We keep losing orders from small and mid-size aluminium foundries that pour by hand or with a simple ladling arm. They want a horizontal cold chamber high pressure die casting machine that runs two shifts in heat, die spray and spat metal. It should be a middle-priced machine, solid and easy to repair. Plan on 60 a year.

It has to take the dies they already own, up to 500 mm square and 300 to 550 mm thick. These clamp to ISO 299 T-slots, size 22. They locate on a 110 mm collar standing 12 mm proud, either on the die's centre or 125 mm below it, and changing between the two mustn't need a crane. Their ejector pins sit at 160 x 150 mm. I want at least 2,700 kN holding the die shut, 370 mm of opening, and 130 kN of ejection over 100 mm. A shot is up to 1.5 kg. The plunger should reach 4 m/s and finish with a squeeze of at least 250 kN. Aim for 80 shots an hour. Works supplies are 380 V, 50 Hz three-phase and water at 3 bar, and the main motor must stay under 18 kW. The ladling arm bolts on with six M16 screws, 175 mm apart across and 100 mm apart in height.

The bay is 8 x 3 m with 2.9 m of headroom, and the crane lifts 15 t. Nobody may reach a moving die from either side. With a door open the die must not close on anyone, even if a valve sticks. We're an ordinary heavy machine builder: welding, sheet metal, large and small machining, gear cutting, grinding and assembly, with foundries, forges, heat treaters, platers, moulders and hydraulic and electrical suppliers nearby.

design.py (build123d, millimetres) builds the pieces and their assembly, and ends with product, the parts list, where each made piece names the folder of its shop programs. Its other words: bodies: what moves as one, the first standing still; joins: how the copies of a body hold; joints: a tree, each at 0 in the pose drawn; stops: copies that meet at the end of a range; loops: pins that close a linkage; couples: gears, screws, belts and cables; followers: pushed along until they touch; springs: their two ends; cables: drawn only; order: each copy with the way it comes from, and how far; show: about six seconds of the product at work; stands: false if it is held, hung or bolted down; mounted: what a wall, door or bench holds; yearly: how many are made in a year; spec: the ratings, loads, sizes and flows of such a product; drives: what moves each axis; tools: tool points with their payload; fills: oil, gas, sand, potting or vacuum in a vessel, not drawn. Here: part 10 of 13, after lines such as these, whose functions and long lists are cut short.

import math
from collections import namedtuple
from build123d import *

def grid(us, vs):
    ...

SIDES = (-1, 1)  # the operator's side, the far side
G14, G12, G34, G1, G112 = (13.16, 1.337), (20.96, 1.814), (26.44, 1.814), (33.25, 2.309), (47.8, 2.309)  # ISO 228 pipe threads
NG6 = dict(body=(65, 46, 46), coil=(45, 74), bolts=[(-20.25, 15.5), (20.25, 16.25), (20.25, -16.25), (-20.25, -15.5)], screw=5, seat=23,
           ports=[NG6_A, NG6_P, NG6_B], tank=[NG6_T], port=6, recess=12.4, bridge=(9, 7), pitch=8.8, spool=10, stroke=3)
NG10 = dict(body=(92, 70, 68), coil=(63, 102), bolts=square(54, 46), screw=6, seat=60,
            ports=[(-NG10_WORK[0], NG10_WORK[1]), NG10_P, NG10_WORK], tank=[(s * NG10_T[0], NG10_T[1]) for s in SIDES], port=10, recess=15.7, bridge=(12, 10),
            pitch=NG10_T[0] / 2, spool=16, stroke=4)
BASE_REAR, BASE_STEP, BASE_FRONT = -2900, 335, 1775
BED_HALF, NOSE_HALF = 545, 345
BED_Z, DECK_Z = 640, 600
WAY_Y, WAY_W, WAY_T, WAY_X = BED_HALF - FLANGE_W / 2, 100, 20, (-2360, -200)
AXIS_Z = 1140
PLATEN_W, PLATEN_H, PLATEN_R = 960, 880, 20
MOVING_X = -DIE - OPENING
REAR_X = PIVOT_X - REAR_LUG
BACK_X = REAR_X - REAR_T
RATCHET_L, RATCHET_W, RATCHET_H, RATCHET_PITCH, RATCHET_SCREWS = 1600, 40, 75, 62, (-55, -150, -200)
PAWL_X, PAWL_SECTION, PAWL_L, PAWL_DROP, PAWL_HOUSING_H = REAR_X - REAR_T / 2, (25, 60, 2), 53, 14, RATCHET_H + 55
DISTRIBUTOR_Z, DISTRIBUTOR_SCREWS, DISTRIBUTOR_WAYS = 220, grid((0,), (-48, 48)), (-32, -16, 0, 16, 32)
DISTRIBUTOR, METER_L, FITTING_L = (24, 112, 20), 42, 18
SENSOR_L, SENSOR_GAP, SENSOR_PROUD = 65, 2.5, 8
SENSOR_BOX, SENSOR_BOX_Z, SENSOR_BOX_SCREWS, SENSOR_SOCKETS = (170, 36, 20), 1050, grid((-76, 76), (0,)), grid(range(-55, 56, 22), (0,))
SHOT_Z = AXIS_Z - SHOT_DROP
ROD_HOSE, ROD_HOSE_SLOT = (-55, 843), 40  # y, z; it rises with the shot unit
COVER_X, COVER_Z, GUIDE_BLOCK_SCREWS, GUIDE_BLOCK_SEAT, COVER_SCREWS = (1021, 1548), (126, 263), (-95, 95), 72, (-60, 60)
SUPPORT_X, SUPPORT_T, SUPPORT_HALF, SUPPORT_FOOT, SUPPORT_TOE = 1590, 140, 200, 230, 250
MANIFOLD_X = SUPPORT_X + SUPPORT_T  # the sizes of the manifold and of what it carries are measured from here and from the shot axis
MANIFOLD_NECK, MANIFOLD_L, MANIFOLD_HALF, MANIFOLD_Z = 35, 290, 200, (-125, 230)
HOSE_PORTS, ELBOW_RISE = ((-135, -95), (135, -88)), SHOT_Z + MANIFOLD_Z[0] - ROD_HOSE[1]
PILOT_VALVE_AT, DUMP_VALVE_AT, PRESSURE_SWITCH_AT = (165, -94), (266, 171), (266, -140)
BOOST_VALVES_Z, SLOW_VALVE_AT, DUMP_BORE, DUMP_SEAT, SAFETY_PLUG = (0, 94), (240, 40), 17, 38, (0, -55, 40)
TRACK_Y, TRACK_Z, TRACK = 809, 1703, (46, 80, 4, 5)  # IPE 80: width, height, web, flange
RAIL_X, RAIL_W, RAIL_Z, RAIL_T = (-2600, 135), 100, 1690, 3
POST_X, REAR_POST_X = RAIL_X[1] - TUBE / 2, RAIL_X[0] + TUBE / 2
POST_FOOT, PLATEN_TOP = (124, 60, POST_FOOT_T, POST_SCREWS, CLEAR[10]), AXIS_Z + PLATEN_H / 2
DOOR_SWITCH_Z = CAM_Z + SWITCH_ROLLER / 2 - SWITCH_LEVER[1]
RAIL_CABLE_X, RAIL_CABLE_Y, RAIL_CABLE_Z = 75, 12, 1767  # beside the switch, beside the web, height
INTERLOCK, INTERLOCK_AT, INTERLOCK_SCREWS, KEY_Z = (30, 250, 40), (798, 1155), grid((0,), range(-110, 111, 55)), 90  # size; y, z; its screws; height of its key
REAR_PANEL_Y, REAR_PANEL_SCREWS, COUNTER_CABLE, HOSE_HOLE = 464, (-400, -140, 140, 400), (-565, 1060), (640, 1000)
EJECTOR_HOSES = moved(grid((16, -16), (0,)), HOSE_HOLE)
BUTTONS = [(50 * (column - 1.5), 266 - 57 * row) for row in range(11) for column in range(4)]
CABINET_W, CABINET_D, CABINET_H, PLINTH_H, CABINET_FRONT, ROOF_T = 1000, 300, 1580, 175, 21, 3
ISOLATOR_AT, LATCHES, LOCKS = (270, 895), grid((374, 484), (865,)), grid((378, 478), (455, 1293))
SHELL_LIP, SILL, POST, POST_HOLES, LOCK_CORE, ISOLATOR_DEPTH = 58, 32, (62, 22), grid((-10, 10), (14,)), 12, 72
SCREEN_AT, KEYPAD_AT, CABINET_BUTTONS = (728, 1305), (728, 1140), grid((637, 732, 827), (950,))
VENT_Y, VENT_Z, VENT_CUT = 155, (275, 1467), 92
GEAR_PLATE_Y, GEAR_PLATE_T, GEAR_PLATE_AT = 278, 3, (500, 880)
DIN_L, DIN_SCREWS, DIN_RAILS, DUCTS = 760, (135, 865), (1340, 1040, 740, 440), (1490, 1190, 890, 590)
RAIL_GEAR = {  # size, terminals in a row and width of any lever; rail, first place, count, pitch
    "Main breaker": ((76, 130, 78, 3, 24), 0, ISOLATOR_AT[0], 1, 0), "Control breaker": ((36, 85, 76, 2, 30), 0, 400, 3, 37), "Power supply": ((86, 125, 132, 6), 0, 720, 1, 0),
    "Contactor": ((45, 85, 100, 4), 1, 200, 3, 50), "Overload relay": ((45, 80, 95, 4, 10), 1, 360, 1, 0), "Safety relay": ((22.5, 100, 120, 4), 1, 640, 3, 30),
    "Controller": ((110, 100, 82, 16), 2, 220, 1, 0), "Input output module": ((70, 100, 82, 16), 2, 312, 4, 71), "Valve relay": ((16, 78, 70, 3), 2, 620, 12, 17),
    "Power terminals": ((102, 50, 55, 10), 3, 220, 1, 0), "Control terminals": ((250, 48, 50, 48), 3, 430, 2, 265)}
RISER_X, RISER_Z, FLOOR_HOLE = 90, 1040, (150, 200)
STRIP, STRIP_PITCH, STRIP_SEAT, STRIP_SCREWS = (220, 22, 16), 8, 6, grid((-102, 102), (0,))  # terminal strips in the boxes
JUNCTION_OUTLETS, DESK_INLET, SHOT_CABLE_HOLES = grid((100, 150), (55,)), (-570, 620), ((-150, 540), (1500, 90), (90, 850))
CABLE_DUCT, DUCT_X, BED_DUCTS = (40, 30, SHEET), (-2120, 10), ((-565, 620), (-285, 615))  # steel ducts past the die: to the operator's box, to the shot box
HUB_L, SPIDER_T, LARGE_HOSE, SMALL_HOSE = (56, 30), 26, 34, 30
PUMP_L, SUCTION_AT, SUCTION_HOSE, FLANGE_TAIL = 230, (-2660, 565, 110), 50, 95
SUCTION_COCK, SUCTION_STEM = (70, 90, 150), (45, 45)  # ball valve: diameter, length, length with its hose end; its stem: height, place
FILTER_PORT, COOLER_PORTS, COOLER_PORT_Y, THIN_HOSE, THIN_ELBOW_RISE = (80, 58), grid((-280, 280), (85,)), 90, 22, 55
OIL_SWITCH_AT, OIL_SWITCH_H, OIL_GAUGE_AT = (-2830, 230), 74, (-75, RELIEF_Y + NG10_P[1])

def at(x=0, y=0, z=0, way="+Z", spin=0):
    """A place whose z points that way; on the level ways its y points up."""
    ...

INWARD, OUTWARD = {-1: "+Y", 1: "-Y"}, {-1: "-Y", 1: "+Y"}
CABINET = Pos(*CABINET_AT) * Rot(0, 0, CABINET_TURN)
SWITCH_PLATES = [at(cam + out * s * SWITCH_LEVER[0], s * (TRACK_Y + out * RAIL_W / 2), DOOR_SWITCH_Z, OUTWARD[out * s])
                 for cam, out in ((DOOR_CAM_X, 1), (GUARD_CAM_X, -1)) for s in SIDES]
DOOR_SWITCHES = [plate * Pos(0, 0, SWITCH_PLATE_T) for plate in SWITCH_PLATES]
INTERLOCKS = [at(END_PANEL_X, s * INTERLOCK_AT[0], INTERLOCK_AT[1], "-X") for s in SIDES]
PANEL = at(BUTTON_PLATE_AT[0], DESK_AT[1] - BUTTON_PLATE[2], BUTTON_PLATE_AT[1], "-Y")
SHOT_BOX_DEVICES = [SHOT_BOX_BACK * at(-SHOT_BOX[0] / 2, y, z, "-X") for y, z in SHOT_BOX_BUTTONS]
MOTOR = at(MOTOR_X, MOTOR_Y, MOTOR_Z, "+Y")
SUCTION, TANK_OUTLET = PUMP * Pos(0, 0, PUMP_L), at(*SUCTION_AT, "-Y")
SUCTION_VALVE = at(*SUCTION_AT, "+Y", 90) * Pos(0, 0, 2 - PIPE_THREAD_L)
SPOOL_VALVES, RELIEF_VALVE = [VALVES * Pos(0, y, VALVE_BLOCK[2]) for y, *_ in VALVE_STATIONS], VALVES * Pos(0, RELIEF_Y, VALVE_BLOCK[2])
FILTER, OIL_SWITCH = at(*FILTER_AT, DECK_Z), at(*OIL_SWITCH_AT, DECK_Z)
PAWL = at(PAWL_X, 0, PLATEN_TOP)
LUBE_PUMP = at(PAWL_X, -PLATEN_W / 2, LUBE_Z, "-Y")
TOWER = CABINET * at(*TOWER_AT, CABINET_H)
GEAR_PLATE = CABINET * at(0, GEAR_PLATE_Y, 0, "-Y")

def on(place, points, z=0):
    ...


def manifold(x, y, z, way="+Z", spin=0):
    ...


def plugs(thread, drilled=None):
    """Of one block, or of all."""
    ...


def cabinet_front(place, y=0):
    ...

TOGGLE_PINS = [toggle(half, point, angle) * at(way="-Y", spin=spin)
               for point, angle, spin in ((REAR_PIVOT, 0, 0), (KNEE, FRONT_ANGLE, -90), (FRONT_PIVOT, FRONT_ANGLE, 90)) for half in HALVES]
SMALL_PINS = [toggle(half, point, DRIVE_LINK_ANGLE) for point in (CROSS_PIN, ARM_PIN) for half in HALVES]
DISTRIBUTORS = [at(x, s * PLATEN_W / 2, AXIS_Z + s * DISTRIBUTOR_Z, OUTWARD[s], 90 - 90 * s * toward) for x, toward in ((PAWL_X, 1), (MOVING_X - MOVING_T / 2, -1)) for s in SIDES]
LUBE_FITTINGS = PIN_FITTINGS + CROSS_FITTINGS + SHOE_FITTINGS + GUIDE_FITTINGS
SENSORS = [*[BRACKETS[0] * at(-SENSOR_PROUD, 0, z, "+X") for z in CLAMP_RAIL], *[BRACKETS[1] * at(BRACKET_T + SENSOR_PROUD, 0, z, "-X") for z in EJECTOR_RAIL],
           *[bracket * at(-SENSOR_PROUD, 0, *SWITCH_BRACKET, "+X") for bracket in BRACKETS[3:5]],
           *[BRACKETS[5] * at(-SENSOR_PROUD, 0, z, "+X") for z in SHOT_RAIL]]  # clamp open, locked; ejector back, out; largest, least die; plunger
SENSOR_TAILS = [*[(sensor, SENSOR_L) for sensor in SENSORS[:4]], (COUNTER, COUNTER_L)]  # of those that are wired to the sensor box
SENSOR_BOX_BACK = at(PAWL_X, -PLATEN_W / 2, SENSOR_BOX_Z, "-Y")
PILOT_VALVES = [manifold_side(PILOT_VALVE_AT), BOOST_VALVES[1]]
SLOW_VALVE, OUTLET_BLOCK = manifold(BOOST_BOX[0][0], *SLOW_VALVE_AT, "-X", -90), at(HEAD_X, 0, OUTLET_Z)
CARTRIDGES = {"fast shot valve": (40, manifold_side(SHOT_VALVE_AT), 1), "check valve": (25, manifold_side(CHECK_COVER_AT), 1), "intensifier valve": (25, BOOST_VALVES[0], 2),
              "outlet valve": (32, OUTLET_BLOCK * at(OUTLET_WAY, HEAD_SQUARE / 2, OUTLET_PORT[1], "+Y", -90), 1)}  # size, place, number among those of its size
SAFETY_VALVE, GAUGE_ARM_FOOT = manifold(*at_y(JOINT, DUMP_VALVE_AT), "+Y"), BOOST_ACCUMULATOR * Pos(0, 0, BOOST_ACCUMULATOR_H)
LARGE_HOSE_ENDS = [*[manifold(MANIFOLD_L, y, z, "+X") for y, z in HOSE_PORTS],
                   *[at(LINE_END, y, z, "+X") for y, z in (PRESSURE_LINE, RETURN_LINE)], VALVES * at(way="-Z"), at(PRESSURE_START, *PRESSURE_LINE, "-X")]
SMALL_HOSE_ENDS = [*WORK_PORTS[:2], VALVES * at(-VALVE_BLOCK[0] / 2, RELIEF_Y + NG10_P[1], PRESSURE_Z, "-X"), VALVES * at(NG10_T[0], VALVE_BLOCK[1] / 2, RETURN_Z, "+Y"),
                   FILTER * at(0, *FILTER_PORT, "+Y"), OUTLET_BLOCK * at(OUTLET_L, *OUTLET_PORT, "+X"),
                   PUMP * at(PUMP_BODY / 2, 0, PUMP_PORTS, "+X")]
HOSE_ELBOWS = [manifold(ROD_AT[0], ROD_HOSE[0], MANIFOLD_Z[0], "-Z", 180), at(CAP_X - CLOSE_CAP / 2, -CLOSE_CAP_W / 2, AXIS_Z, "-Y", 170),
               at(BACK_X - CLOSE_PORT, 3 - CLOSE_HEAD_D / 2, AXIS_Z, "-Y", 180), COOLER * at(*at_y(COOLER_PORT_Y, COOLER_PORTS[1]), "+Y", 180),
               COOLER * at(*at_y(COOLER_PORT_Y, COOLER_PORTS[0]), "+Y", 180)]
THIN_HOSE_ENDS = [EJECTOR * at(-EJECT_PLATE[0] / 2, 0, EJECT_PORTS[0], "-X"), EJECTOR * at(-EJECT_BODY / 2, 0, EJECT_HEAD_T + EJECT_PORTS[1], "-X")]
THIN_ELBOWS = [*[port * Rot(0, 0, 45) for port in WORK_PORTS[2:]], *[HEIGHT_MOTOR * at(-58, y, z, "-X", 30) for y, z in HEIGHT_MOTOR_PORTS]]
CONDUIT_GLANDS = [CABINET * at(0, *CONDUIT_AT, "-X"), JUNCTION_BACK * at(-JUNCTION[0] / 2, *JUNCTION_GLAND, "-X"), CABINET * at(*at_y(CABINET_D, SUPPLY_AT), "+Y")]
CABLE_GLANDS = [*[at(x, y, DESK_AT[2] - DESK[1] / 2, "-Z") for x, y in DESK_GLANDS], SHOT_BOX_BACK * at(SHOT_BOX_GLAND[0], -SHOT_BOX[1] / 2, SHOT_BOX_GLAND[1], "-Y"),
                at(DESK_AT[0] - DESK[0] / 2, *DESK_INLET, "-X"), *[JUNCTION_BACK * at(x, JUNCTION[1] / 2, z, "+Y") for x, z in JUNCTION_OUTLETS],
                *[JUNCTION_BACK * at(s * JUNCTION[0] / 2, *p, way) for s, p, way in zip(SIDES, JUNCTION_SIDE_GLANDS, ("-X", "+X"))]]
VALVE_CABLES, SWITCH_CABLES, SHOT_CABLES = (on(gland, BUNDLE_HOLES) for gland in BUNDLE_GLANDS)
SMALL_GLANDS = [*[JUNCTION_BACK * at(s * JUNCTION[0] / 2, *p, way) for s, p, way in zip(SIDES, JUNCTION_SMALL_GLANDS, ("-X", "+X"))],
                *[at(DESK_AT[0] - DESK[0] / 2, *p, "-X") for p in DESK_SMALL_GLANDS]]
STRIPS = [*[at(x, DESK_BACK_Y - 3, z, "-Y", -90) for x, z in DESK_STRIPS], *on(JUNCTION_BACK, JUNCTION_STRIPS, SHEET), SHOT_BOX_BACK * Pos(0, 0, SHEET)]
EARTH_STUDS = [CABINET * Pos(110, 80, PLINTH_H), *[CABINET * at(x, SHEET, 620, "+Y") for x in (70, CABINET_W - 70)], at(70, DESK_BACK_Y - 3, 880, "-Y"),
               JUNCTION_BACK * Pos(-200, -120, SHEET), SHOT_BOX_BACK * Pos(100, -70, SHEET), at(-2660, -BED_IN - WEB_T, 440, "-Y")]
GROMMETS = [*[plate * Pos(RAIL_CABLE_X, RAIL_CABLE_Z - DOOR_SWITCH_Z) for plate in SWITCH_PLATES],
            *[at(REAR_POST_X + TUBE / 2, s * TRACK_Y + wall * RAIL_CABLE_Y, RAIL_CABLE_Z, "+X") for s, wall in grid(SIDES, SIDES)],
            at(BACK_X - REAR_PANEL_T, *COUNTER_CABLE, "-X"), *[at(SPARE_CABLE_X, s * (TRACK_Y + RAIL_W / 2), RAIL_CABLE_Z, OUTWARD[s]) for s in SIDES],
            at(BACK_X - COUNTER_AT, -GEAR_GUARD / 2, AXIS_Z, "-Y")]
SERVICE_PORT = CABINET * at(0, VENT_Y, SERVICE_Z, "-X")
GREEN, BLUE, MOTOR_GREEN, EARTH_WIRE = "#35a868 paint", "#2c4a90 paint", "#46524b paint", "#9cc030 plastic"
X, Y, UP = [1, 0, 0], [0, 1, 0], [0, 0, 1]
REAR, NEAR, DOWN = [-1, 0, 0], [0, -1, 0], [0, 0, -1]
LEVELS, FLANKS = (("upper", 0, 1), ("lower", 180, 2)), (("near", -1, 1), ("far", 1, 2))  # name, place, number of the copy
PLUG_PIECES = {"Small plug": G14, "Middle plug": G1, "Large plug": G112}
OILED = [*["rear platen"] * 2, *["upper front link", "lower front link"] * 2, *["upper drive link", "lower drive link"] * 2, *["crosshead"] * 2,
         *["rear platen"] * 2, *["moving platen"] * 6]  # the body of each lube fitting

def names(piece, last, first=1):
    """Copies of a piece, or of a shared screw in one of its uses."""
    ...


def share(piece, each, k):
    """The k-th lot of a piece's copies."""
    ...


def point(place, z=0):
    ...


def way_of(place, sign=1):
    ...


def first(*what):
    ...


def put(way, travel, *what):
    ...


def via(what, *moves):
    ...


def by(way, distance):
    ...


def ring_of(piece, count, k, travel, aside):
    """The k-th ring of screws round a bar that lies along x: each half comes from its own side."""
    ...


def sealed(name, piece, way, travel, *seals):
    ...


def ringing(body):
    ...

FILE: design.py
def fitting_cartridge(name, ring, *screws):
    """The cartridge, its spring, and the cover with its plug and its O-rings."""
    (size, place, k), number = CARTRIDGES[name], list(CARTRIDGES).index(name) + 1
    return [put(way_of(place), 120, f"Valve sleeve {size}-{k}", f"Poppet {size}-{k}"), put(way_of(place), 60, f"Poppet spring-{number}"),
            group(f"{name} cover", first(f"Valve cover {size}-{k}"), *plugging(name), put(way_of(place, -1), 10, ring, f"Pilot seal-{number}")),
            put(way_of(place), 40, f"@{name} cover"), put(way_of(place), 110, *screws)]


def building_accumulator(which, vessel, oil_ring, gas_ring):
    name = which.lower()
    return [sealed(f"{name} oil cap", f"{which} oil cap-1", UP, 20, oil_ring), sealed(f"{name} gas cap", f"{which} gas cap-1", DOWN, 20, gas_ring),
            group(f"{name} gas piston", first(f"{which} gas piston-1"), *ringing(f"{name} accumulator")),
            group(f"{name} accumulator", first(f"{which} accumulator-1"), put(DOWN, 160, f"@{name} gas piston"), put(DOWN, 70, f"@{name} oil cap"), put(UP, 70, f"@{name} gas cap")),
            put(UP, 50, f"@{name} accumulator")]


def plugging(drilled):
    """The plugs of one block, side by side."""
    sides = {}
    for piece, thread in PLUG_PIECES.items():
        for place in plugs(thread, drilled):
            sides.setdefault(tuple(round(c) for c in way_of(place)), []).append(f"{piece}-{plugs(thread).index(place) + 1}")
    return [put(list(way), 30, *what) for way, what in sides.items()]


def earthing(k):
    return put(way_of(EARTH_STUDS[k - 1]), 140, f"Earth stud-{k}")


def group(name, *steps):
    return {"group": name, "steps": list(steps)}


def slide(name, parent, child, where, axis, span, **more):
    return {"name": name, "type": "slide", "on": parent, "moves": child, "at": where, "axis": axis, "range": list(span), **more}


def hinge(name, parent, child, where, axis, span=None, **more):
    return {"name": name, "type": "hinge", "on": parent, "moves": child, "at": where, "axis": axis, **({"range": list(span)} if span else {}), **more}


def valve_handle(name, parent, place, parts, span=None):
    """The packing of its stem keeps it set."""
    return hinge(name, parent, name, point(place), way_of(place), span, holds_by=parts)


def flow(of, bar, bore, start, end, **more):
    return {"of": of, "bar": bar, "in": start, "out": end, "bore": bore, **more}


def line(d, finish, *through):
    return {"d": d, "finish": finish, "through": [list(p) for p in through]}


def leaves(body, place, z):
    return body, point(place, z), way_of(place)


def enters(body, place, z):
    return body, point(place, z), way_of(place, -1)


def hose(d, start, end, *through):
    """Between the ferrules of two hose ends, each given as its body and its place."""
    tail = {LARGE_HOSE: LARGE_TAIL, SMALL_HOSE: SMALL_TAIL, THIN_HOSE: THIN_TAIL}[d]
    return line(d, "black rubber", leaves(*start, tail), *through, enters(*end, tail))


def terminal(name, k, end, shift=0):
    """The upper (1) or lower (-1) terminals of the k-th device of that name, on the gear plate."""
    (_, h, depth, *_), rail, start, _, pitch = RAIL_GEAR[name]
    return start + (k - 1) * pitch + shift, DIN_RAILS[rail] + end * (h / 2 - 1), GEAR_PLATE_T + 0.7 * depth


def on_plate(u, v, w, way):
    return leaves("frame", GEAR_PLATE * at(u, v, w, way), 0)


def nearest_duct(place):
    return min(DUCTS, key=lambda z: abs(z - place[1]))


def to_duct(place, toward):
    """From a terminal into the nearest duct, and along it toward that x."""
    (u, v, w), duct = place, nearest_duct(place)
    return [on_plate(u, v, w, "+Z"), on_plate(u, (v + duct) / 2, 1.2 * w + 62, "+Y" if duct > v else "-Y"),
            on_plate(u + max(-40, min(40, 0.4 * (toward - u))), duct, 40, "+X" if toward > u else "-X")]


def from_riser(place):
    return [on_plate(RISER_X + 25, nearest_duct(place), 40, "+X"), *backward(to_duct(place, RISER_X))]


def backward(points):
    return [(body, where, by(way, -1)) for body, where, way in points[::-1]]


def ducted(d, finish, a, b):
    if nearest_duct(a) == nearest_duct(b):
        return line(d, finish, *to_duct(a, b[0]), *backward(to_duct(b, a[0])))
    rise, way = (25, "+Y") if b[1] > a[1] else (-25, "-Y")
    return line(d, finish, *backward(from_riser(a)), on_plate(RISER_X, nearest_duct(a) + rise, 40, way), on_plate(RISER_X, nearest_duct(b) - rise, 40, way), *from_riser(b))


def back_of(body, device, depth=45, aside=0):
    return leaves(body, device * at(aside, 0, -depth, "-Z"), 0)


def strip_way(body, strip, k, side=1):
    return enters(body, strip * Pos((k - 11.5) * STRIP_PITCH, 6 * side), STRIP[2])


def out_of_box(body, strip, k, gland, nose=24):
    """From the k-th way of a terminal strip out through a gland."""
    start = backward([strip_way(body, strip, k, -1)])[0]
    toward = (Vector(point(gland)) - Vector(start[1])).normalized()
    return [start, (body, list(Vector(start[1]) + 25 * Vector(start[2]) + 35 * toward), list(toward)), leaves(body, gland, -12), leaves(body, gland, nose)]


def out_of_bundle(body, strip, k, hole):
    return out_of_box(body, strip, k, hole, 38)


def coil_plug(body, valve, size, side):
    return enters(body, valve * Pos(side * (size["body"][0] / 2 + 26), 0), size["body"][2] + 34)


def earth_lug(body, k):
    return leaves(body, EARTH_STUDS[k - 1], 15)

def switch_cable(k, side, wall):
    """Up the rear post, along the track and out through the rail cover."""
    y, hole = side * TRACK_Y + wall * RAIL_CABLE_Y, SWITCH_PLATES[k] * Pos(RAIL_CABLE_X, RAIL_CABLE_Z - DOOR_SWITCH_Z)
    across_bed = [("frame", [REAR_POST_X - 32, s * BED_HALF, BED_Z + 6], Y) for s in SIDES]
    under_tube = [("frame", [REAR_POST_X, -BED_HALF - 70, BED_Z - 15], REAR), *across_bed] if side > 0 else []
    return line(5, "black rubber", *out_of_bundle("frame", STRIPS[5], 8 + k, SWITCH_CABLES[k]), *under_tube,
                ("frame", [REAR_POST_X + 10, side * (TRACK_Y - 50), BED_Z - 45], [0, side, 0]), ("frame", [REAR_POST_X, y, BED_Z], UP),
                ("frame", [REAR_POST_X, y, RAIL_CABLE_Z - 25], UP), ("frame", [REAR_POST_X + 22, y, RAIL_CABLE_Z], X), ("frame", [point(hole)[0] - 35, y, RAIL_CABLE_Z], X),
                leaves("frame", hole, -RAIL_T), enters("frame", DOOR_SWITCHES[k] * at(20, 15, 18, "+X"), 0))


def lube_line(distributor, outlet, fitting, *through):
    """From a metering valve to the fitting of that number; those to the toggle's large pins run inside the tie bars."""
    start, body, end = DISTRIBUTORS[distributor] * at(-METER_L, DISTRIBUTOR_WAYS[outlet], DISTRIBUTOR[2] / 2, "-X"), OILED[fitting - 1], LUBE_FITTINGS[fitting - 1]
    platen, s = "rear platen" if distributor < 2 else "moving platen", SIDES[distributor % 2]
    last = [enters(body, end, 60)]
    if fitting <= len(TOGGLE_PINS):
        x, y, z = point(end, 36)
        up = math.copysign(1, z - AXIS_Z - s * DISTRIBUTOR_Z)
        last = [(body, [x, y, z - 70 * up], [0, 0, up]), (body, [x, y, z - 18 * up], [0, 0, up])]
    past_platen = [leaves(platen, start, 85)] * (abs(end.position.Y) < PLATEN_W / 2 - 1)
    return line(4, "black plastic", leaves(platen, start, 0), *past_platen, *through, *last, enters(body, end, FITTING_L))


def lube_main(distributor, up):
    """Out of the upper (1) or lower (-1) end of a distributor's main way."""
    ends = [DISTRIBUTORS[distributor] * at(6, s * (DISTRIBUTOR[1] / 2 + 14), DISTRIBUTOR[2] / 2, OUTWARD[s]) for s in SIDES]
    return leaves("rear platen" if distributor < 2 else "moving platen", max(ends, key=lambda end: up * end.position.Z), 0)


CABINET_OUT, CABINET_IN = way_of(GEAR_PLATE), way_of(GEAR_PLATE, -1)
CABINET_LEFT, CABINET_RIGHT = way_of(CONDUIT_GLANDS[0]), way_of(CONDUIT_GLANDS[0], -1)
LARGE_TAIL, SMALL_TAIL, THIN_TAIL = (3.8 * thread[0] for thread in (G1, G34, G12))
ELBOW_ARMS, THIN_ARMS = ([elbow * at(0, 0, rise, "+X") for elbow in elbows] for elbows, rise in ((HOSE_ELBOWS, ELBOW_RISE), (THIN_ELBOWS, THIN_ELBOW_RISE)))
PANEL_DEVICES = [*names("Pilot lamp", 26), *names("Selector", 8), *names("Palm button", 3), *names("Red button", 2),
                 "Amber button-1", "Green button-1", "Emergency stop-1", "White button-1", "Black button-1"]
RAIL_DEVICES = [["Main breaker-1", *names("Control breaker", 3), "Power supply-1"], [*names("Contactor", 3), "Overload relay-1", *names("Safety relay", 3)],
                ["Controller-1", *names("Valve relay", 12)], ["Power terminals-1", *names("Control terminals", 2)]]

MAINS_LINKS = [(("Main breaker", 1, -1, -25), ("Contactor", 1, 1)),
               (("Main breaker", 1, -1, 25), ("Contactor", 2, 1)), (("Main breaker", 1, -1), ("Control breaker", 1, 1)),
               (("Contactor", 1, -1), ("Overload relay", 1, -1, -15)), (("Overload relay", 1, -1, 15), ("Power terminals", 1, 1)),
               (("Contactor", 2, -1), ("Contactor", 3, -1, 15)), (("Contactor", 3, -1, -15), ("Power terminals", 1, 1, 40)),
               (("Control breaker", 1, -1), ("Power supply", 1, -1, -30))]
# The valve relays that each safety relay feeds: accumulator dump, lubricator and door locks; spool, relief and pilot valves and the pawl; the clamp valve's closing coil.
GUARDED_RELAYS = {1: (10, 11, 12), 2: range(2, 10), 3: (1,)}
CONTROL_LINKS = [(("Power supply", 1, -1), ("Control breaker", 2, 1)), (("Power supply", 1, -1, 30), ("Control breaker", 3, 1)),
                 (("Control breaker", 2, -1), ("Controller", 1, 1, -40)), *[(("Control breaker", 3, -1), ("Safety relay", k, 1, -8)) for k in (1, 2, 3)],
                 # two channels each come in from the emergency stops (relay 1), the doors and guards (2) and the palm buttons (3); the controller is only told
                 *[(("Control terminals", 1, 1, 45 + 20 * k + 5 * s), ("Safety relay", k, 1, 3 * s)) for k, s in grid((2, 3), SIDES)],
                 *[(("Safety relay", k, 1, 8), ("Controller", 1, 1, -15 - 5 * k)) for k in (1, 2, 3)],
                 # their contacts lie in series, and close the circuits of the contactors' coils and of the valves
                 *[(("Safety relay", k, -1, 8), ("Safety relay", k + 1, -1, -8)) for k in (1, 2)],
                 *[(("Safety relay", 1, -1, -3), ("Contactor", k, 1, 18)) for k in (1, 2, 3)],
                 *[(("Safety relay", k, -1, 3), ("Valve relay", relay, -1, -5)) for k, relays in GUARDED_RELAYS.items() for relay in relays],
                 *[(("Controller", 1, 1, 55 - 15 * k), ("Contactor", k, -1, 18)) for k in (1, 2, 3)],
                 *[(("Input output module", k, -1), ("Control terminals", 1, 1, 40 * k - 45)) for k in (1, 2)],
                 *[(("Controller", 1, -1, 10 * k), ("Input output module", k, -1, -25)) for k in (1, 2, 3, 4)],
                 *[(("Input output module", 4, 1, 5 * k - 32), ("Valve relay", k, 1)) for k in range(1, 13)],
                 *[(("Valve relay", k, -1), ("Control terminals", 2, 1, 15 * k - 130)) for k in range(1, 13)]]
CONDUIT_TAIL = [leaves("frame", CABINET * at(*FLOOR_HOLE, PLINTH_H, "-Z"), 0), leaves("frame", CONDUIT_GLANDS[0], -12), leaves("frame", CONDUIT_GLANDS[0], 44)]
CONDUIT = [("frame", [-3860, -1500, 16], X), ("frame", [-3645, -1270, 16], Y), ("frame", [-3815, -720, 16], Y), ("frame", [-3620, -465, 16], X),
           ("frame", [-2900, -660, 16], X), enters("frame", CONDUIT_GLANDS[1], 44)]
UNDER_MANIFOLD = [("shot unit", [2045, -160, 595], [-1, 0, 0.9]), ("shot unit", [2012, -150, 665], [0, 0.4, 1]), ("shot unit", [2020, -20, 780], [0, 1, 1])]
PAST_SUPPORT = [("shot unit", [1990, 120, 860], Y), ("shot unit", [1720, 255, 870], REAR)]
WIRING = [
    # the works' supply, and on through the isolator
    line(22, "black rubber", enters("frame", CONDUIT_GLANDS[2], 44), enters("frame", CONDUIT_GLANDS[2], -12),
         leaves("frame", CABINET * at(FLOOR_HOLE[0] + 19, FLOOR_HOLE[1], PLINTH_H), 0),
         on_plate(*terminal("Power terminals", 1, -1, -35), "-Z")),
    *[line(10, "black plastic", back_of("left cabinet door", cabinet_front(ISOLATOR_AT), ISOLATOR_DEPTH, 20 * s), on_plate(130, DUCTS[2] + 30 * s, 150, "-X"),
           *[on_plate(RISER_X, v, 45, OUTWARD[s]) for v in (DUCTS[2] + 200 * s, nearest_duct(terminal(*end)) - 35 * s)], *from_riser(terminal(*end)))
      for s, end in zip(SIDES, (("Power terminals", 1, 1, -40), ("Main breaker", 1, 1)))],
    # earth wires
    line(5, EARTH_WIRE, earth_lug("frame", 1), *from_riser(terminal("Power terminals", 1, 1, 20))),
    line(5, EARTH_WIRE, earth_lug("left cabinet door", 2), *backward([earth_lug("frame", 1)])),
    line(5, EARTH_WIRE, earth_lug("right cabinet door", 3), on_plate(885, DUCTS[3], 40, "-X"), *backward(to_duct(terminal("Power terminals", 1, 1, 28), CABINET_W))),
    *[line(4, EARTH_WIRE, earth_lug(body, k), strip_way(body, STRIPS[strip], way)) for body, k, strip, way in (("frame", 4, 0, 23), ("frame", 5, 4, 0), ("shot unit", 6, 6, 23))],
    line(5, EARTH_WIRE, *out_of_box("frame", STRIPS[4], 0, SMALL_GLANDS[0]), ("frame", [-2750, -548, 448], Y), enters("frame", EARTH_STUDS[6] * at(-4, 0, 11, "-X"), 0)),
    # cabinet
    *[ducted(10, "black plastic", terminal(*a), terminal(*b)) for a, b in MAINS_LINKS],
    *[ducted(4, "dark blue plastic", terminal(*a), terminal(*b)) for a, b in CONTROL_LINKS],
    *[line(5, "dark blue plastic", back_of("right cabinet door", cabinet_front(place), depth), on_plate(930, 920, 200, "-Z"), on_plate(885, DUCTS[2], 40, "-X"),
           *backward(to_duct(terminal("Input output module", 3, 1, 10 * k - 20), CABINET_W)))
      for k, (place, depth) in enumerate([(SCREEN_AT, 39), (KEYPAD_AT, 30), *[(place, 45) for place in CABINET_BUTTONS[:2]]])],
    # both channels of the emergency stops come from the two boxes, pass the cabinet's button and end on the first safety relay
    *[line(4, "dark blue plastic", back_of("right cabinet door", cabinet_front(CABINET_BUTTONS[2]), aside=4 * s), on_plate(930, 920, 200, "-Z"),
           on_plate(885, nearest_duct(end), 40, "-X"), *backward(to_duct(end, CABINET_W)))
      for s in SIDES for end in (terminal("Control terminals", 1, 1, 65 + 5 * s), terminal("Safety relay", 1, 1, 3 * s))],
    line(5, "dark blue plastic", back_of("frame", TOWER, 0), on_plate(480, DUCTS[0], 40, "-X"), on_plate(RISER_X + 25, DUCTS[0], 40, "-X"),
         *[on_plate(RISER_X, v, 40, "-Y") for v in (DUCTS[0] - 25, DUCTS[2] + 25)], *from_riser(terminal("Controller", 1, 1, -10))),
    line(5, "dark blue plastic", back_of("frame", CABINET * at(0, VENT_Y, VENT_Z[0] + 44, "-X"), 50), *from_riser(terminal("Controller", 1, -1, -40))),
    line(5, "grey plastic", back_of("frame", SERVICE_PORT, 0), *[on_plate(RISER_X, v, 40, "-Y") for v in (RISER_Z - 40, DUCTS[2] + 25)], *from_riser(terminal("Controller", 1, 1, -48))),
    # floor conduit, with the motor's and the two control cables in it
    line(30, "grey plastic", CONDUIT_TAIL[-1], *CONDUIT),
    *[line(12, "grey plastic", on_plate(*terminal(*start), "+Z"), *CONDUIT_TAIL, *CONDUIT, enters("frame", CONDUIT_GLANDS[1], -12), strip_way("frame", strip, k))
      for start, strip, k in ((("Power terminals", 1, -1), STRIPS[4], 3), (("Control terminals", 1, -1), STRIPS[5], 12), (("Control terminals", 2, -1), STRIPS[5], 3))],
    # motor and valves
    line(14, "grey plastic", *out_of_box("frame", STRIPS[4], 3, CABLE_GLANDS[6]), ("frame", [-2895, -575, 525], REAR), ("frame", [-2965, -490, 540], Y),
         ("frame", point(MOTOR * Pos(-40, 215, -252)), Y)),
    *[line(5, "grey plastic", *out_of_bundle("frame", STRIPS[5], k, VALVE_CABLES[k]), ("frame", [-2560, -420, 800], [-1, 1, 1]), ("frame", [-2700, -290, 930], Y),
           coil_plug("frame", valve, NG10, side)) for k, (valve, side) in enumerate([*grid(SPOOL_VALVES, SIDES), (RELIEF_VALVE, 1)])],
    # loop to the lubricator and the pawl
    line(14, "light grey plastic", *out_of_box("frame", STRIPS[5], 22, CABLE_GLANDS[7]), ("frame", [-1945, -635, 430], DOWN), ("frame", [-1870, -640, 335], X),
         ("frame", [-1775, -620, 560], UP), ("rear platen", point(LUBE_PUMP * Pos(84, 16, 60)), REAR)),
    line(6, "grey plastic", leaves("rear platen", LUBE_PUMP * at(-30, 110, 20, "+Y"), 0), ("rear platen", [PAWL_X, -PLATEN_W / 2 - 12, PLATEN_TOP], UP),
         enters("rear platen", PAWL * at(0, -22, PAWL_HOUSING_H + 30, "-Y"), 0)),
    # proximity switches
    line(9, "grey plastic", *out_of_box("frame", STRIPS[5], 20, SMALL_GLANDS[1]), ("frame", [-1920, -650, 405], DOWN), ("frame", [-1860, -655, 350], X),
         ("frame", [-1790, -635, 560], UP), enters("rear platen", SENSOR_BOX_BACK * at(SENSOR_BOX[0] / 2, 0, 10, "+X"), 0)),
    *[line(5, "yellow plastic", leaves(body, *SENSOR_TAILS[k]), *slack, enters("rear platen", SENSOR_BOX_BACK * Pos(*SENSOR_SOCKETS[socket]), SENSOR_BOX[2] + 8))
      for socket, (k, body, slack) in enumerate([(4, "rear platen", [leaves("rear platen", GROMMETS[11], 8), ("rear platen", [BACK_X - 42, -510, 1080], NEAR), *[("rear platen", [BACK_X + x, *COUNTER_CABLE], X) for x in (-8, 5)]]),
                                                 *[(k, "rear platen", [("rear platen", [REAR_X, -570, 1075 + 10 * k], REAR)]) for k in (0, 1)],
                                                 *[(k, "moving platen", [("rear platen", [REAR_X + 300, -590, 740 + 10 * k], REAR)]) for k in (2, 3)]])],
    *[line(5, "yellow plastic", *out_of_bundle("frame", STRIPS[5], 15 + k, SWITCH_CABLES[4 + k]), ("frame", [REAR_POST_X, -BED_HALF - 70, BED_Z - 15], REAR),
           *[("frame", [REAR_POST_X - 42, s * BED_HALF, BED_Z + 6], Y) for s in SIDES], ("frame", [REAR_POST_X + 40, 600 + 10 * k, BED_Z - 20], X),
           enters("frame", sensor, SENSOR_L))
      for k, sensor in enumerate(SENSORS[4:6])],
    # oil level and temperature
    line(5, "grey plastic", *out_of_bundle("frame", STRIPS[5], 17, SWITCH_CABLES[6]), ("frame", [REAR_POST_X, -BED_HALF - 70, BED_Z - 15], REAR),
         *[("frame", [REAR_POST_X - 52, y, BED_Z + 6], Y) for y in (-BED_HALF, 90)], ("frame", [-2740, OIL_SWITCH_AT[1], 740], REAR), enters("frame", OIL_SWITCH, OIL_SWITCH_H)),
    # door and guard switches
    *[switch_cable(k, side, out * side) for k, (out, side) in enumerate(grid((1, -1), SIDES))],
    line(7, "yellow plastic", *out_of_box("frame", STRIPS[2], 23, SMALL_GLANDS[2]), ("frame", [-10, -740, 950], NEAR), enters("frame", INTERLOCKS[0] * at(0, -INTERLOCK[1] / 2, 20, "-Y"), 0)),
    line(7, "yellow plastic", *out_of_box("frame", STRIPS[3], 22, SMALL_GLANDS[3]), ("frame", [-15, -660, 1340], UP), ("frame", [15, -650, PLATEN_TOP - 15], UP),
         *[("frame", [70, y, PLATEN_TOP + 25], Y) for y in (-560, 700)], enters("frame", INTERLOCKS[1] * at(0, INTERLOCK[1] / 2, 20, "+Y"), 0)),
    # operator's box
    line(14, "grey plastic", *out_of_box("frame", STRIPS[5], 14, CABLE_GLANDS[5]), *[("frame", [x, *BED_DUCTS[0]], X) for x in (DUCT_X[0], DUCT_X[1] - 100)],
         *backward(out_of_box("frame", STRIPS[0], 23, CABLE_GLANDS[3]))),
    line(12, "black rubber", *out_of_box("frame", STRIPS[1], 23, CABLE_GLANDS[0]), ("frame", [290, -640, 365], [1, 1, 0]),
         *backward(out_of_box("frame", STRIPS[3], 23, CABLE_GLANDS[1]))),
    *[line(8, "grey plastic", *backward([strip_way("frame", STRIPS[k], 22)]), strip_way("frame", STRIPS[k + 1], 22, -1)) for k in range(3)],
    *[line(2, "dark blue plastic", back_of("frame", device, aside=4 * s), strip_way("frame", STRIPS[k % 4], 2 * (k // 4) + pole))
      for k, device in enumerate(on(PANEL, BUTTONS)) for pole, s in enumerate(SIDES)],
    # shot box, shot valves, pressure switch and the plunger's switches
    line(14, "black rubber", *out_of_box("frame", STRIPS[5], 18, CABLE_GLANDS[4]), ("frame", [-2320, -590, BED_Z + 25], REAR),
         *[("frame", [WAY_X[0] - 50, y, BED_Z + 9], Y) for y in (-500, -380)], ("frame", [-2320, BED_DUCTS[1][0], BED_Z + 9], X), *[("frame", [x, *BED_DUCTS[1]], X) for x in DUCT_X],
         ("frame", [BASE_STEP, *SHOT_CABLE_HOLES[0]], X), *[("frame", [x, 90, 490], X) for x in (1050, 1380)],
         ("frame", [*SHOT_CABLE_HOLES[1], DECK_Z - 10], UP),
         *[("frame", [x, *SHOT_CABLE_HOLES[2]], X) for x in (SUPPORT_X, MANIFOLD_X)], ("shot unit", [1960, 80, 870], X),
         *backward([*out_of_box("shot unit", STRIPS[6], 0, CABLE_GLANDS[2]), *UNDER_MANIFOLD])),
    *[line(2, "dark blue plastic", back_of("shot unit", device, aside=4 * s), strip_way("shot unit", STRIPS[6], 2 + 2 * k + pole))
      for k, device in enumerate(SHOT_BOX_DEVICES) for pole, s in enumerate(SIDES)],
    *[line(5, "black rubber", *out_of_bundle("shot unit", STRIPS[6], 10 + 2 * k, SHOT_CABLES[k]), *UNDER_MANIFOLD, *rest) for k, rest in enumerate((
        [("shot unit", [1985, -40, 870], NEAR), ("shot unit", [1900, -280, 870], [-1, -1, 0]), coil_plug("shot unit", PILOT_VALVES[0], NG6, -1)],
        [("shot unit", [1990, 300, 870], Y), ("shot unit", [1900, 470, 940], REAR), coil_plug("shot unit", PILOT_VALVES[1], NG6, -1)],
        [("shot unit", [1996, 240, 890], UP), enters("shot unit", SAFETY_VALVE * at(*SAFETY_PLUG, "-Y"), 0)],
        [("shot unit", [2030, 190, 890], UP), ("shot unit", [2030, 190, 1250], UP), ("shot unit", [2008, 45, 1325], NEAR),
         enters("shot unit", manifold(*PRESSURE_SWITCH_AT, MANIFOLD_Z[1]), 54)]))],
    *[line(5, "black rubber", *out_of_bundle("shot unit", STRIPS[6], 18 + s, SHOT_CABLES[4 + (s > 0)]), *UNDER_MANIFOLD, *PAST_SUPPORT,
           ("shot unit", point(SLOW_VALVE * Pos(72 * s + 45, 0), 145), UP), coil_plug("shot unit", SLOW_VALVE, NG10, s)) for s in SIDES],
    *[line(5, "yellow plastic", *out_of_bundle("shot unit", STRIPS[6], 20 + k, SHOT_CABLES[6 + k]), *UNDER_MANIFOLD, *PAST_SUPPORT, ("shot unit", [1545, 225, 1000], [-0.3, -0.3, 1]),
           ("shot unit", [1535, 108, SHOT_Z + COVER_Z[0] - 10], [-0.4, 0, 1]), *[("shot unit", point(Pos(0, 0, 22) * sensor, SENSOR_L + 22), DOWN)] * (k < 2),
           enters("shot unit", sensor, SENSOR_L))
      for k, sensor in enumerate(SENSORS[6:])],
]

HOSES = [  # EN 857 2SC
    # pressure and return hoses of the shot unit
    hose(LARGE_HOSE, ("shot unit", LARGE_HOSE_ENDS[0]), ("frame", LARGE_HOSE_ENDS[2]),
         ("frame", [2500, -175, 740], [0.7, -0.2, -1]), ("frame", [2555, -235, 450], [-0.3, -0.2, -1.1]), ("frame", [2350, -265, 220], [-1, 0, -0.4])),
    hose(LARGE_HOSE, ("shot unit", LARGE_HOSE_ENDS[1]), ("frame", LARGE_HOSE_ENDS[3]),
         ("frame", [2375, 140, 860], [1, 0, -0.7]), ("frame", [2535, 180, 495], [-0.1, 0.2, -0.9]), ("frame", [2265, 260, 170], [-0.9, 0.1, -0.3])),
    # rod side of the shot cylinder
    hose(SMALL_HOSE, ("shot unit", SMALL_HOSE_ENDS[5]), ("shot unit", ELBOW_ARMS[0]), ("shot unit", [SUPPORT_X, *ROD_HOSE], X)),
    # closing cylinder
    hose(SMALL_HOSE, ("frame", SMALL_HOSE_ENDS[0]), ("rear platen", ELBOW_ARMS[1]),
         ("frame", [-3285, -210, 845], [-0.9, 0.1, 1]), ("frame", [-3335, -195, 1025], [0.2, 0.1, 1]), ("frame", [-3220, -175, 1175], [1, 0.1, 0.5])),
    hose(SMALL_HOSE, ("frame", SMALL_HOSE_ENDS[1]), ("rear platen", ELBOW_ARMS[2]),
         ("frame", [-3330, -255, 830], [-0.8, -0.1, 0.9]), ("frame", [-3365, -245, 1090], [0.5, 0.1, 1]), ("frame", [-3100, -215, 1220], [1.1, 0.1, -0.1])),
    # tank to pump, SAE 100R4
    line(SUCTION_HOSE, "black rubber", leaves("frame", SUCTION_VALVE, SUCTION_COCK[2]), ("frame", [-2872, 880, 215], [-1, 0, 0.5]), enters("frame", SUCTION, FLANGE_TAIL)),
    # pump to valve block
    hose(SMALL_HOSE, ("frame", SMALL_HOSE_ENDS[6]), ("frame", SMALL_HOSE_ENDS[2]),
         ("frame", [-3420, 320, 360], [-1, -0.6, 0.6]), ("frame", [-3470, 130, 550], [0.5, -1, 1]), ("frame", [-3260, 25, 675], X)),
    # valve block to the pressure line, in the tank
    hose(LARGE_HOSE, ("frame", LARGE_HOSE_ENDS[4]), ("frame", LARGE_HOSE_ENDS[5]),
         ("frame", [-2645, -155, 255], [1, -0.5, -0.7])),
    # valve block to cooler, cooler to filter
    hose(SMALL_HOSE, ("frame", SMALL_HOSE_ENDS[3]), ("frame", ELBOW_ARMS[3]),
         ("frame", [-2710, 415, 700], [0.2, 1.1, 0.1]), ("frame", [-2430, 690, 475], [1, -0.1, -0.6])),
    hose(SMALL_HOSE, ("frame", ELBOW_ARMS[4]), ("frame", SMALL_HOSE_ENDS[4]),
         ("frame", [-1885, 630, 535], [-1, 0, 1.15]), ("frame", [-2150, 630, 658], REAR), ("frame", [-2376, 533, 658], [-1, -1, 0])),
    # ejector, round the far side of the rear platen
    hose(THIN_HOSE, ("frame", THIN_ARMS[0]), ("moving platen", THIN_HOSE_ENDS[0]),
         ("frame", [-2560, 300, 1300], [0.1, 1, 0.4]), ("frame", [-2450, 660, 1200], [0.6, 0.3, -0.8]), ("rear platen", [BACK_X, *EJECTOR_HOSES[0]], X),
         ("rear platen", [-1880, 700, 760], [1, 0, -0.4]), ("moving platen", [-1560, 690, 760], [1, 0, 0.5]), ("moving platen", [-1400, 600, 1060], [0.5, -0.8, 0.6])),
    hose(THIN_HOSE, ("frame", THIN_ARMS[1]), ("moving platen", THIN_HOSE_ENDS[1]),
         ("frame", [-2520, 270, 1230], [0.1, 1, 0.4]), ("frame", [-2420, 580, 1170], [0.6, 0.3, -0.8]), ("rear platen", [BACK_X, *EJECTOR_HOSES[1]], X),
         ("rear platen", [-1890, 615, 760], [1, 0, -0.5]), ("moving platen", [-1650, 570, 770], [1, -0.3, 0.6]), ("moving platen", [-1535, 370, 1010], [0.6, -1, 1])),
    # die height motor, with a loop that pays out the rear platen's travel
    hose(THIN_HOSE, ("frame", THIN_ARMS[2]), ("rear platen", THIN_ARMS[5]),
         ("frame", [-2700, 150, 1200], [-0.7, 0.4, 0.6]), ("frame", [-2930, 320, 1120], [-0.2, 0.4, -1]), ("frame", [-2720, 440, 880], X)),
    hose(THIN_HOSE, ("frame", THIN_ARMS[3]), ("rear platen", THIN_ARMS[4]),
         ("frame", [-2690, 170, 1150], [-0.7, 0.4, 0.6]), ("frame", [-2885, 310, 1090], [-0.2, 0.4, -1]), ("frame", [-2700, 400, 900], X)),
]

# The near distributors serve the lower half of the toggle, the far ones the upper half.
LUBE_LINES = [
    line(6, "black plastic", leaves("rear platen", LUBE_PUMP * at(-84, 16, 60, "-X"), 0), ("rear platen", [BACK_X + 10, -540, 1215], DOWN), ("rear platen", [BACK_X + 12, -540, 1100], DOWN), *backward([lube_main(0, 1)])),
    line(6, "black rubber", lube_main(0, -1), ("rear platen", [REAR_X + 150, -560, 700], X), ("moving platen", [MOVING_X - 450, -560, 700], X), *backward([lube_main(2, -1)])),
    line(6, "black plastic", lube_main(2, 1), *[("moving platen", [MOVING_X - 150, y, z], way) for y, z, way in (
        (-490, PLATEN_TOP - 30, UP), (-400, PLATEN_TOP + RATCHET_H + 10, Y), (400, PLATEN_TOP + RATCHET_H + 10, Y), (490, PLATEN_TOP - 30, DOWN))], *backward([lube_main(3, 1)])),
    line(6, "black rubber", lube_main(3, -1), ("moving platen", [MOVING_X - 450, 520, 1120], REAR), ("rear platen", [REAR_X + 150, 520, 1120], REAR),
         *backward([lube_main(1, -1)])),
    *[lube_line(*ends) for _, s, k in FLANKS for ends in (
        (k - 1, 2 + 2 * s, 3 - k), (k - 1, 2 + s, 11 - k), (k - 1, 2, 9 - k), (k - 1, 2 - s, 10 + k),
        (k - 1, 2 - 2 * s, 12 + k, ("rear platen", [REAR_X - 30, s * 545, AXIS_Z - 330], DOWN)),
        (k + 1, 2 - s, 7 - k), (k + 1, 2, 5 - k), (k + 1, 2 + 2 * s, 16 + 2 * k - (s > 0)), (k + 1, 2 - 2 * s, 15 + 2 * k + (s > 0)),
        (k + 1, 2 + s, 14 + k, ("moving platen", [MOVING_X - 220, s * 560, AXIS_Z - 330], DOWN)))],
]

BASE_ORDER = [
    first("Tank floor-1"),
    put(DOWN, 50, *names("Bed sole", 2)),
    put(UP, 600, "Tank wall-1", "Tank baffle-1"),
    put(UP, 600, "Near bed web-1", "Far bed web-1"),
    put(UP, 400, "Pit floor-1"),
    put(UP, 600, "Rear wall-1", "Step wall-1"),
    put(UP, 600, *names("Bed rib", 7), *names("Tapped rib", 3)),
    put(UP, 120, *names("Bed band", 2)),
    group("water pipe", first("Water riser-1"), put(REAR, 20, *names("Water socket", 3)), put(DOWN, 30, "Water elbow-1"), put(UP, 30, "Water elbow-2"), put(Y, 30, "Water inlet-1"),
          put(REAR, 30, "Water header-1"), put(REAR, 600, "Pipe bracket-1"), put(REAR, 30, "Water cap-1")),
    put(NEAR, 1200, "@water pipe"),
    put(X, 50, "Nose sole-1"),
    put(X, 1800, "Outlet line-1"),
    put(X, 120, "Tip water line-1"),
    put(UP, 600, "Nose wall-1"),
    put(UP, 600, *names("Nose web", 2)),
    put(UP, 600, *names("Nose rib", 6), *names("Pad rib", 2)),
    put(UP, 320, *names("Nose band", 2)),
    put(X, 50, "Nose end-1"),
    put(X, 4300, "Pressure line-1", "Return line-1"),
    put(UP, 30, *names("Line socket", 2)),
    put(Y, 120, "Suction pipe-1"),
    put(Y, 30, "Hatch frame-1"),
    put(UP, 50, "Tank lid-1", "Deck-1"),
    put(UP, 50, "Bed flange-1", "Bed flange-2", "Support seat-1", *names("Platen stop", 2)),
    put(UP, 50, *names("Cable duct", 2)),
    put(REAR, 50, "Motor shelf-1"),
    put(UP, 50, *names("Motor rail", 2)),
    put(NEAR, 50, "Door guide-1"),
    put(Y, 50, "Door guide-2"),
    *[put([0, s, 0], 50, f"Guard guide-{k}") for _, s, k in FLANKS],
    put(REAR, 20, "Water socket-4"),
    earthing(7),
    *[put(UP, 28, *share("Levelling screw", 2, k)) for k in (1, 2)],
    *[via([f"Levelling screw-{k + 4}", f"Levelling screw-{k + 6}"], by(UP, 300), by(NEAR, 200 * s)) for _, s, k in FLANKS],
    via(["Strainer-1"], by(NEAR, 25), by(X, 292), by(UP, 150), by(Y, 340)),
    put(UP, 20, "Hatch gasket-1"),
    put(Y, 20, "Hatch gasket-2", f"Middle plug-{len(plugs(G1)) + 1}"),  # the tank's drain
    put(Y, 30, "Hatch-3"),
    put(Y, 40, *share("Hatch screw", 10, 3)),
    put(UP, 50, *names("Hatch", 2), *names("Way", 2)),
    put(UP, 50, *names("Hatch screw", 20), *names("Way screw", 16)),
]

CLAMP_ORDER = [
    put(UP, 100, "Fixed platen-1"),
    *[via(share("Platen bolt", 4, k), by(DOWN, 90), by(NEAR, 260 * s), by(REAR, 500)) for _, s, k in FLANKS],
    group("rear platen", first("Rear platen-1"), put(DOWN, 30, *names("Shoe", 2)), put(DOWN, 40, *names("Shoe screw", 4), *share("Way wiper", 4, 2)),
          put(X, 80, *names("Crosshead guide", 2)),
          put(X, 30, "Clamp switch rail-1"), put(X, 30, *share("Bracket screw", 2, 1))),
    put(UP, 100, "@rear platen"),
    put(UP, 40, *names("Way stop", 4)),
    put(UP, 50, *names("Way stop screw", 8)),
    *[group(f"{level} rear link", first(f"Rear link-{k}"),
            put(way_of(TOGGLE_PINS[k - 1]), 120, f"Toggle bush-{2 * k - 1}", f"Toggle bush-{2 * k + 3}", f"Small bush-{2 * k - 1}"),
            put(way_of(TOGGLE_PINS[k - 1], -1), 120, f"Toggle bush-{2 * k}", f"Toggle bush-{2 * k + 4}", f"Small bush-{2 * k}")) for level, _, k in LEVELS],

    group("crosshead", first("Crosshead-1"), put(X, 110, *names("Crosshead bush", 2)), put(NEAR, 60, "Small bush-5", "Small bush-8"), put(Y, 60, "Small bush-6", "Small bush-7"),
          put(X, 150, *names("Drive link", 2)), put(NEAR, 230, *names("Small pin", 2)), put(X, 200, "@upper rear link"), put(X, 200, "@lower rear link"),
          put(NEAR, 290, *names("Small pin", 4, 3)), *[put(way_of(pin), 25, what) for k, pin in enumerate(SMALL_PINS, 1) for what in (f"Pin set screw-{k}", f"Nut M12-{10 + k}")]),
    put(X, 520, "@crosshead"),
    put(REAR, 450, "Closing rod-1"),
    put(X, 300, "Rod nut-1"),
    put(X, 300, *names("Front link", 2)),
    group("ejector plate", first("Ejector plate-1"), put(REAR, 50, *names("Ejector bush", 4)), put(X, 40, *names("Ejector pin", 4))),
    group("ejector piston", first("Ejector piston-1"), put(X, 20, "Large seal-7"), put(X, 50, "Ejector rod-1"), put(UP, 50, "Piston set screw-2"), *ringing("ejector")),
    sealed("ejector head", "Ejector head-1", X, 30, "Rod seal-2", "Rod wiper-2"),
    group("ejector", first("Ejector barrel-1"), put(X, 10, "Barrel face seal-1"), put(X, 180, "@ejector piston"), put(X, 130, "@ejector head"),
          put(X, 90, *names("Ejector screw", 4)), put(X, 70, "@ejector plate"), put(X, 40, "Rod nut-2"), put(Y, 30, *names("Thin hose end", 2))),
    group("moving platen", first("Moving platen-1"), put(DOWN, 30, *names("Taper shoe", 2)), put(DOWN, 40, *share("Way wiper", 4, 1)),
          *[put(way, 60, *what) for k, way in enumerate((REAR, X), 1)
            for what in (share("Jack plate", 2, k), share("Jack plate screw", 4, k), share("Nut M12", 2, k + 3), share("Jack screw", 2, k))],
          put(X, 130, *share("Guide bush", 4, 1)), put(REAR, 130, *share("Guide bush", 4, 2)), put(X, 20, *share("Bar wiper", 4, 1)), put(REAR, 20, *share("Bar wiper", 4, 2)),
          put(NEAR, 120, "Toggle bush-9", "Toggle bush-12"), put(Y, 120, "Toggle bush-10", "Toggle bush-11"),
          put(REAR, 50, *names("Ejector pillar", 4)), put(REAR, 400, "@ejector"), put(REAR, 40, *names("Pillar nut", 4)),
          put(NEAR, 60, "Ejector switch rail-1"), put(REAR, 30, *share("Bracket screw", 2, 2))),
    put(X, 350, "@moving platen"),
    *[step for k, pin in enumerate(TOGGLE_PINS, 1) for step in (put(way_of(pin), 480, f"Toggle pin-{k}"), put(way_of(pin * at(way="+Y")), 20, f"Pin keeper-{k}"),
                                                                put(way_of(pin), 30, *share("Keeper screw", 2, k)))],
    *[put(way_of(place), 20, f"Lube fitting-{k}") for k, place in enumerate(LUBE_FITTINGS, 1)],
    put(REAR, 2850, *names("Tie bar", 4)),
    put(X, 90, *names("Front nut", 4)),
    put(X, 40, *names("Bar dowel", 8)),
    put(X, 30, *names("Nut retainer", 4)),
    put(X, 130, *names("Retainer screw", 16)),
    put(REAR, 350, *names("Gear nut", 4)),
    group("ring gear", first("Ring gear-1"), put(X, 60, "Ring gear bush-1")),
    group("closing head", first("Closing head-1"), put(X, 50, "Wear ring 63-1"), put(REAR, 90, "Wear ring 63-2"), put(X, 30, "Rod seal-1", "Rod wiper-1"), put(REAR, 20, "Spigot seal 120-1"),
          put(X, 100, "@ring gear")),
    put(REAR, 650, "@closing head"),
    put(REAR, 160, *names("Closing head screw", 8)),
    group("closing piston", first("Closing piston-1"), put(X, 20, "Large seal-6"), *ringing("crosshead")[:2]),
    put(REAR, 110, "@closing piston"),
    put(UP, 50, "Piston set screw-1"),
    ringing("crosshead")[2],
    put(REAR, 500, "Closing barrel-1"),
    put(REAR, 40, *names("Closing stay", 4)),
    group("closing cap", first("Closing cap-1"), put(X, 20, "Spigot seal 120-2"), put(Y, 60, "Cushion valve-1")),
    put(REAR, 110, "@closing cap"),
    put(REAR, 40, *names("Closing stay nut", 4)),
    *[step for k in range(1, 5) for step in (group(f"idler {k}", first(f"Idler-{k}"), put(X, 60, f"Idler bush-{k}")), put(REAR, 70, f"@idler {k}"))],
    put(REAR, 100, *names("Idler pin", 4)),
    put(REAR, 350, *names("Nut cage", 4)),
    put(REAR, 110, *names("Cage screw", 12)),
    group("height motor", first("Height motor bracket-1"), put(REAR, 80, "Height motor-1", "Height motor shaft-1"), put(REAR, 32, *names("Height motor screw", 2)),
          put(X, 60, "Pinion-1")),
    put(REAR, 80, "@height motor"),
    put(REAR, 110, *names("Height bracket screw", 2)),
    put(UP, 30, "Ratchet slide-1"),
    put(UP, 40, *names("Ratchet slide screw", 2)),
    put(UP, 50, "Ratchet bar-1"),
    put(UP, 110, *names("Ratchet screw", 3), "Pawl housing-1"),
    put(UP, 70, *names("Pawl housing screw", 4)),
    group("pawl", first("Pawl solenoid-1", "Pawl solenoid core-1"), put(DOWN, 20, "Pawl-1")),
    put(UP, 70, "@pawl"),
    put(UP, 20, *names("Solenoid screw", 2)),
    group("ratchet cover", first("Ratchet cover-1"), put(DOWN, 20, "Ratchet cover-2")),
    put(REAR, 460, "@ratchet cover"),
    *[put([0, s, 0], 30, *share("Ratchet cover screw", 2, k)) for _, s, k in FLANKS],
    put(NEAR, 30, "Lube pump-1", "Sensor box-1"),
    put(NEAR, 40, *names("Lube pump screw", 2), *names("Distributor screw", 10, 9)),
    *[put(way_of(place), 40, *what) for k, place in enumerate(DISTRIBUTORS, 1) for what in ([f"Lube distributor-{k}"], share("Distributor screw", 2, k))],
    *[put([0, s, 0], 20, *share("Grease nipple", 2, k)) for _, s, k in FLANKS],
    put(REAR, 70, "Switch bracket-1"),
    put(REAR, 70, *share("Bracket screw", 2, 3)),
    put(UP, 30, *names("Switch bracket", 3, 2)),
    put(UP, 70, *names("Bracket screw", 10, 7)),
    *[put(way_of(place), 70, f"{piece}-{k}") for k, place in enumerate(SENSORS[:6], 1) for piece in ("Proximity switch", "Lock nut")],
    put(NEAR, 50, "Tooth counter-1"),
    put(REAR, 700, "Gear guard-1"),
    put(NEAR, 20, "Grommet-12"),
    put(REAR, 30, *names("Gear guard screw", 4)),
]

SHOT_ORDER = [
    *[step for flank, _, k in FLANKS for step in (
        group(f"{flank} stay", first(f"Stay-{k}"), put(REAR, 80, f"Low stay flange-{2 * k - 1}"), put(X, 80, f"Low stay flange-{2 * k}")),
        put(X, 50, f"@{flank} stay"))],
    put(UP, 100, "Shot support-1"),
    *[step for k, travel in enumerate((150, 150, -150, -150), 1) for step in ring_of("Low stay screw", 8, k, travel, 70)],
    put(UP, 80, *names("Toe clamp", 2)),
    put(UP, 110, *names("Toe screw", 4)),
    put(REAR, 30, *names("Gib", 2)),
    put(REAR, 50, *names("Gib screw", 6)),
    group("outlet gland", first("Outlet gland-1"), put(UP, 30, "Rod seal-3", "Rod wiper-3"), put(DOWN, 10, "Gland seal-2")),
    put(UP, 40, "@outlet gland"),
    put(UP, 60, *names("Outlet gland screw", 4)),
    sealed("lift cylinder", "Lift cylinder-1", UP, 30, "Rod seal-4", "Rod wiper-4"),
    put(X, 50, "@lift cylinder"),
    put(X, 200, *names("Lift cylinder screw", 4)),
    group("intensifier piston", first("Intensifier piston-1"), *ringing("intensifier")),
    group("end cover", first("End cover-1"), put(REAR, 20, "Spigot seal 160-1"), *plugging("end cover")),
    group("intensifier manifold", first("Intensifier manifold-1"), *plugging("intensifier manifold"), put(UP, 10, "Main seal-2")),
    group("shot manifold", first("Shot manifold-1"), *plugging("shot manifold"), put(DOWN, 20, "Vent filter-1"), put(DOWN, 30, "Hose elbow-1"), put(DOWN, 40, "Lift ram-1"), put(X, 180, "Wear ring 63-3"),
          put(X, 180, "Rod seal-5"), put(X, 240, "@intensifier piston"), put(X, 150, "Speed gate-1"), put(X, 10, "Large seal-1", "Middle seal-1"), put(UP, 10, "Main seal-1"),
          put(Y, 10, "Large seal-2", "Middle seal-2", *names("Small seal", 7, 3)),
          put(Y, 30, "@intensifier manifold"), put(Y, 190, *names("Intensifier manifold screw", 4))),
    put(UP, 220, "@shot manifold"),
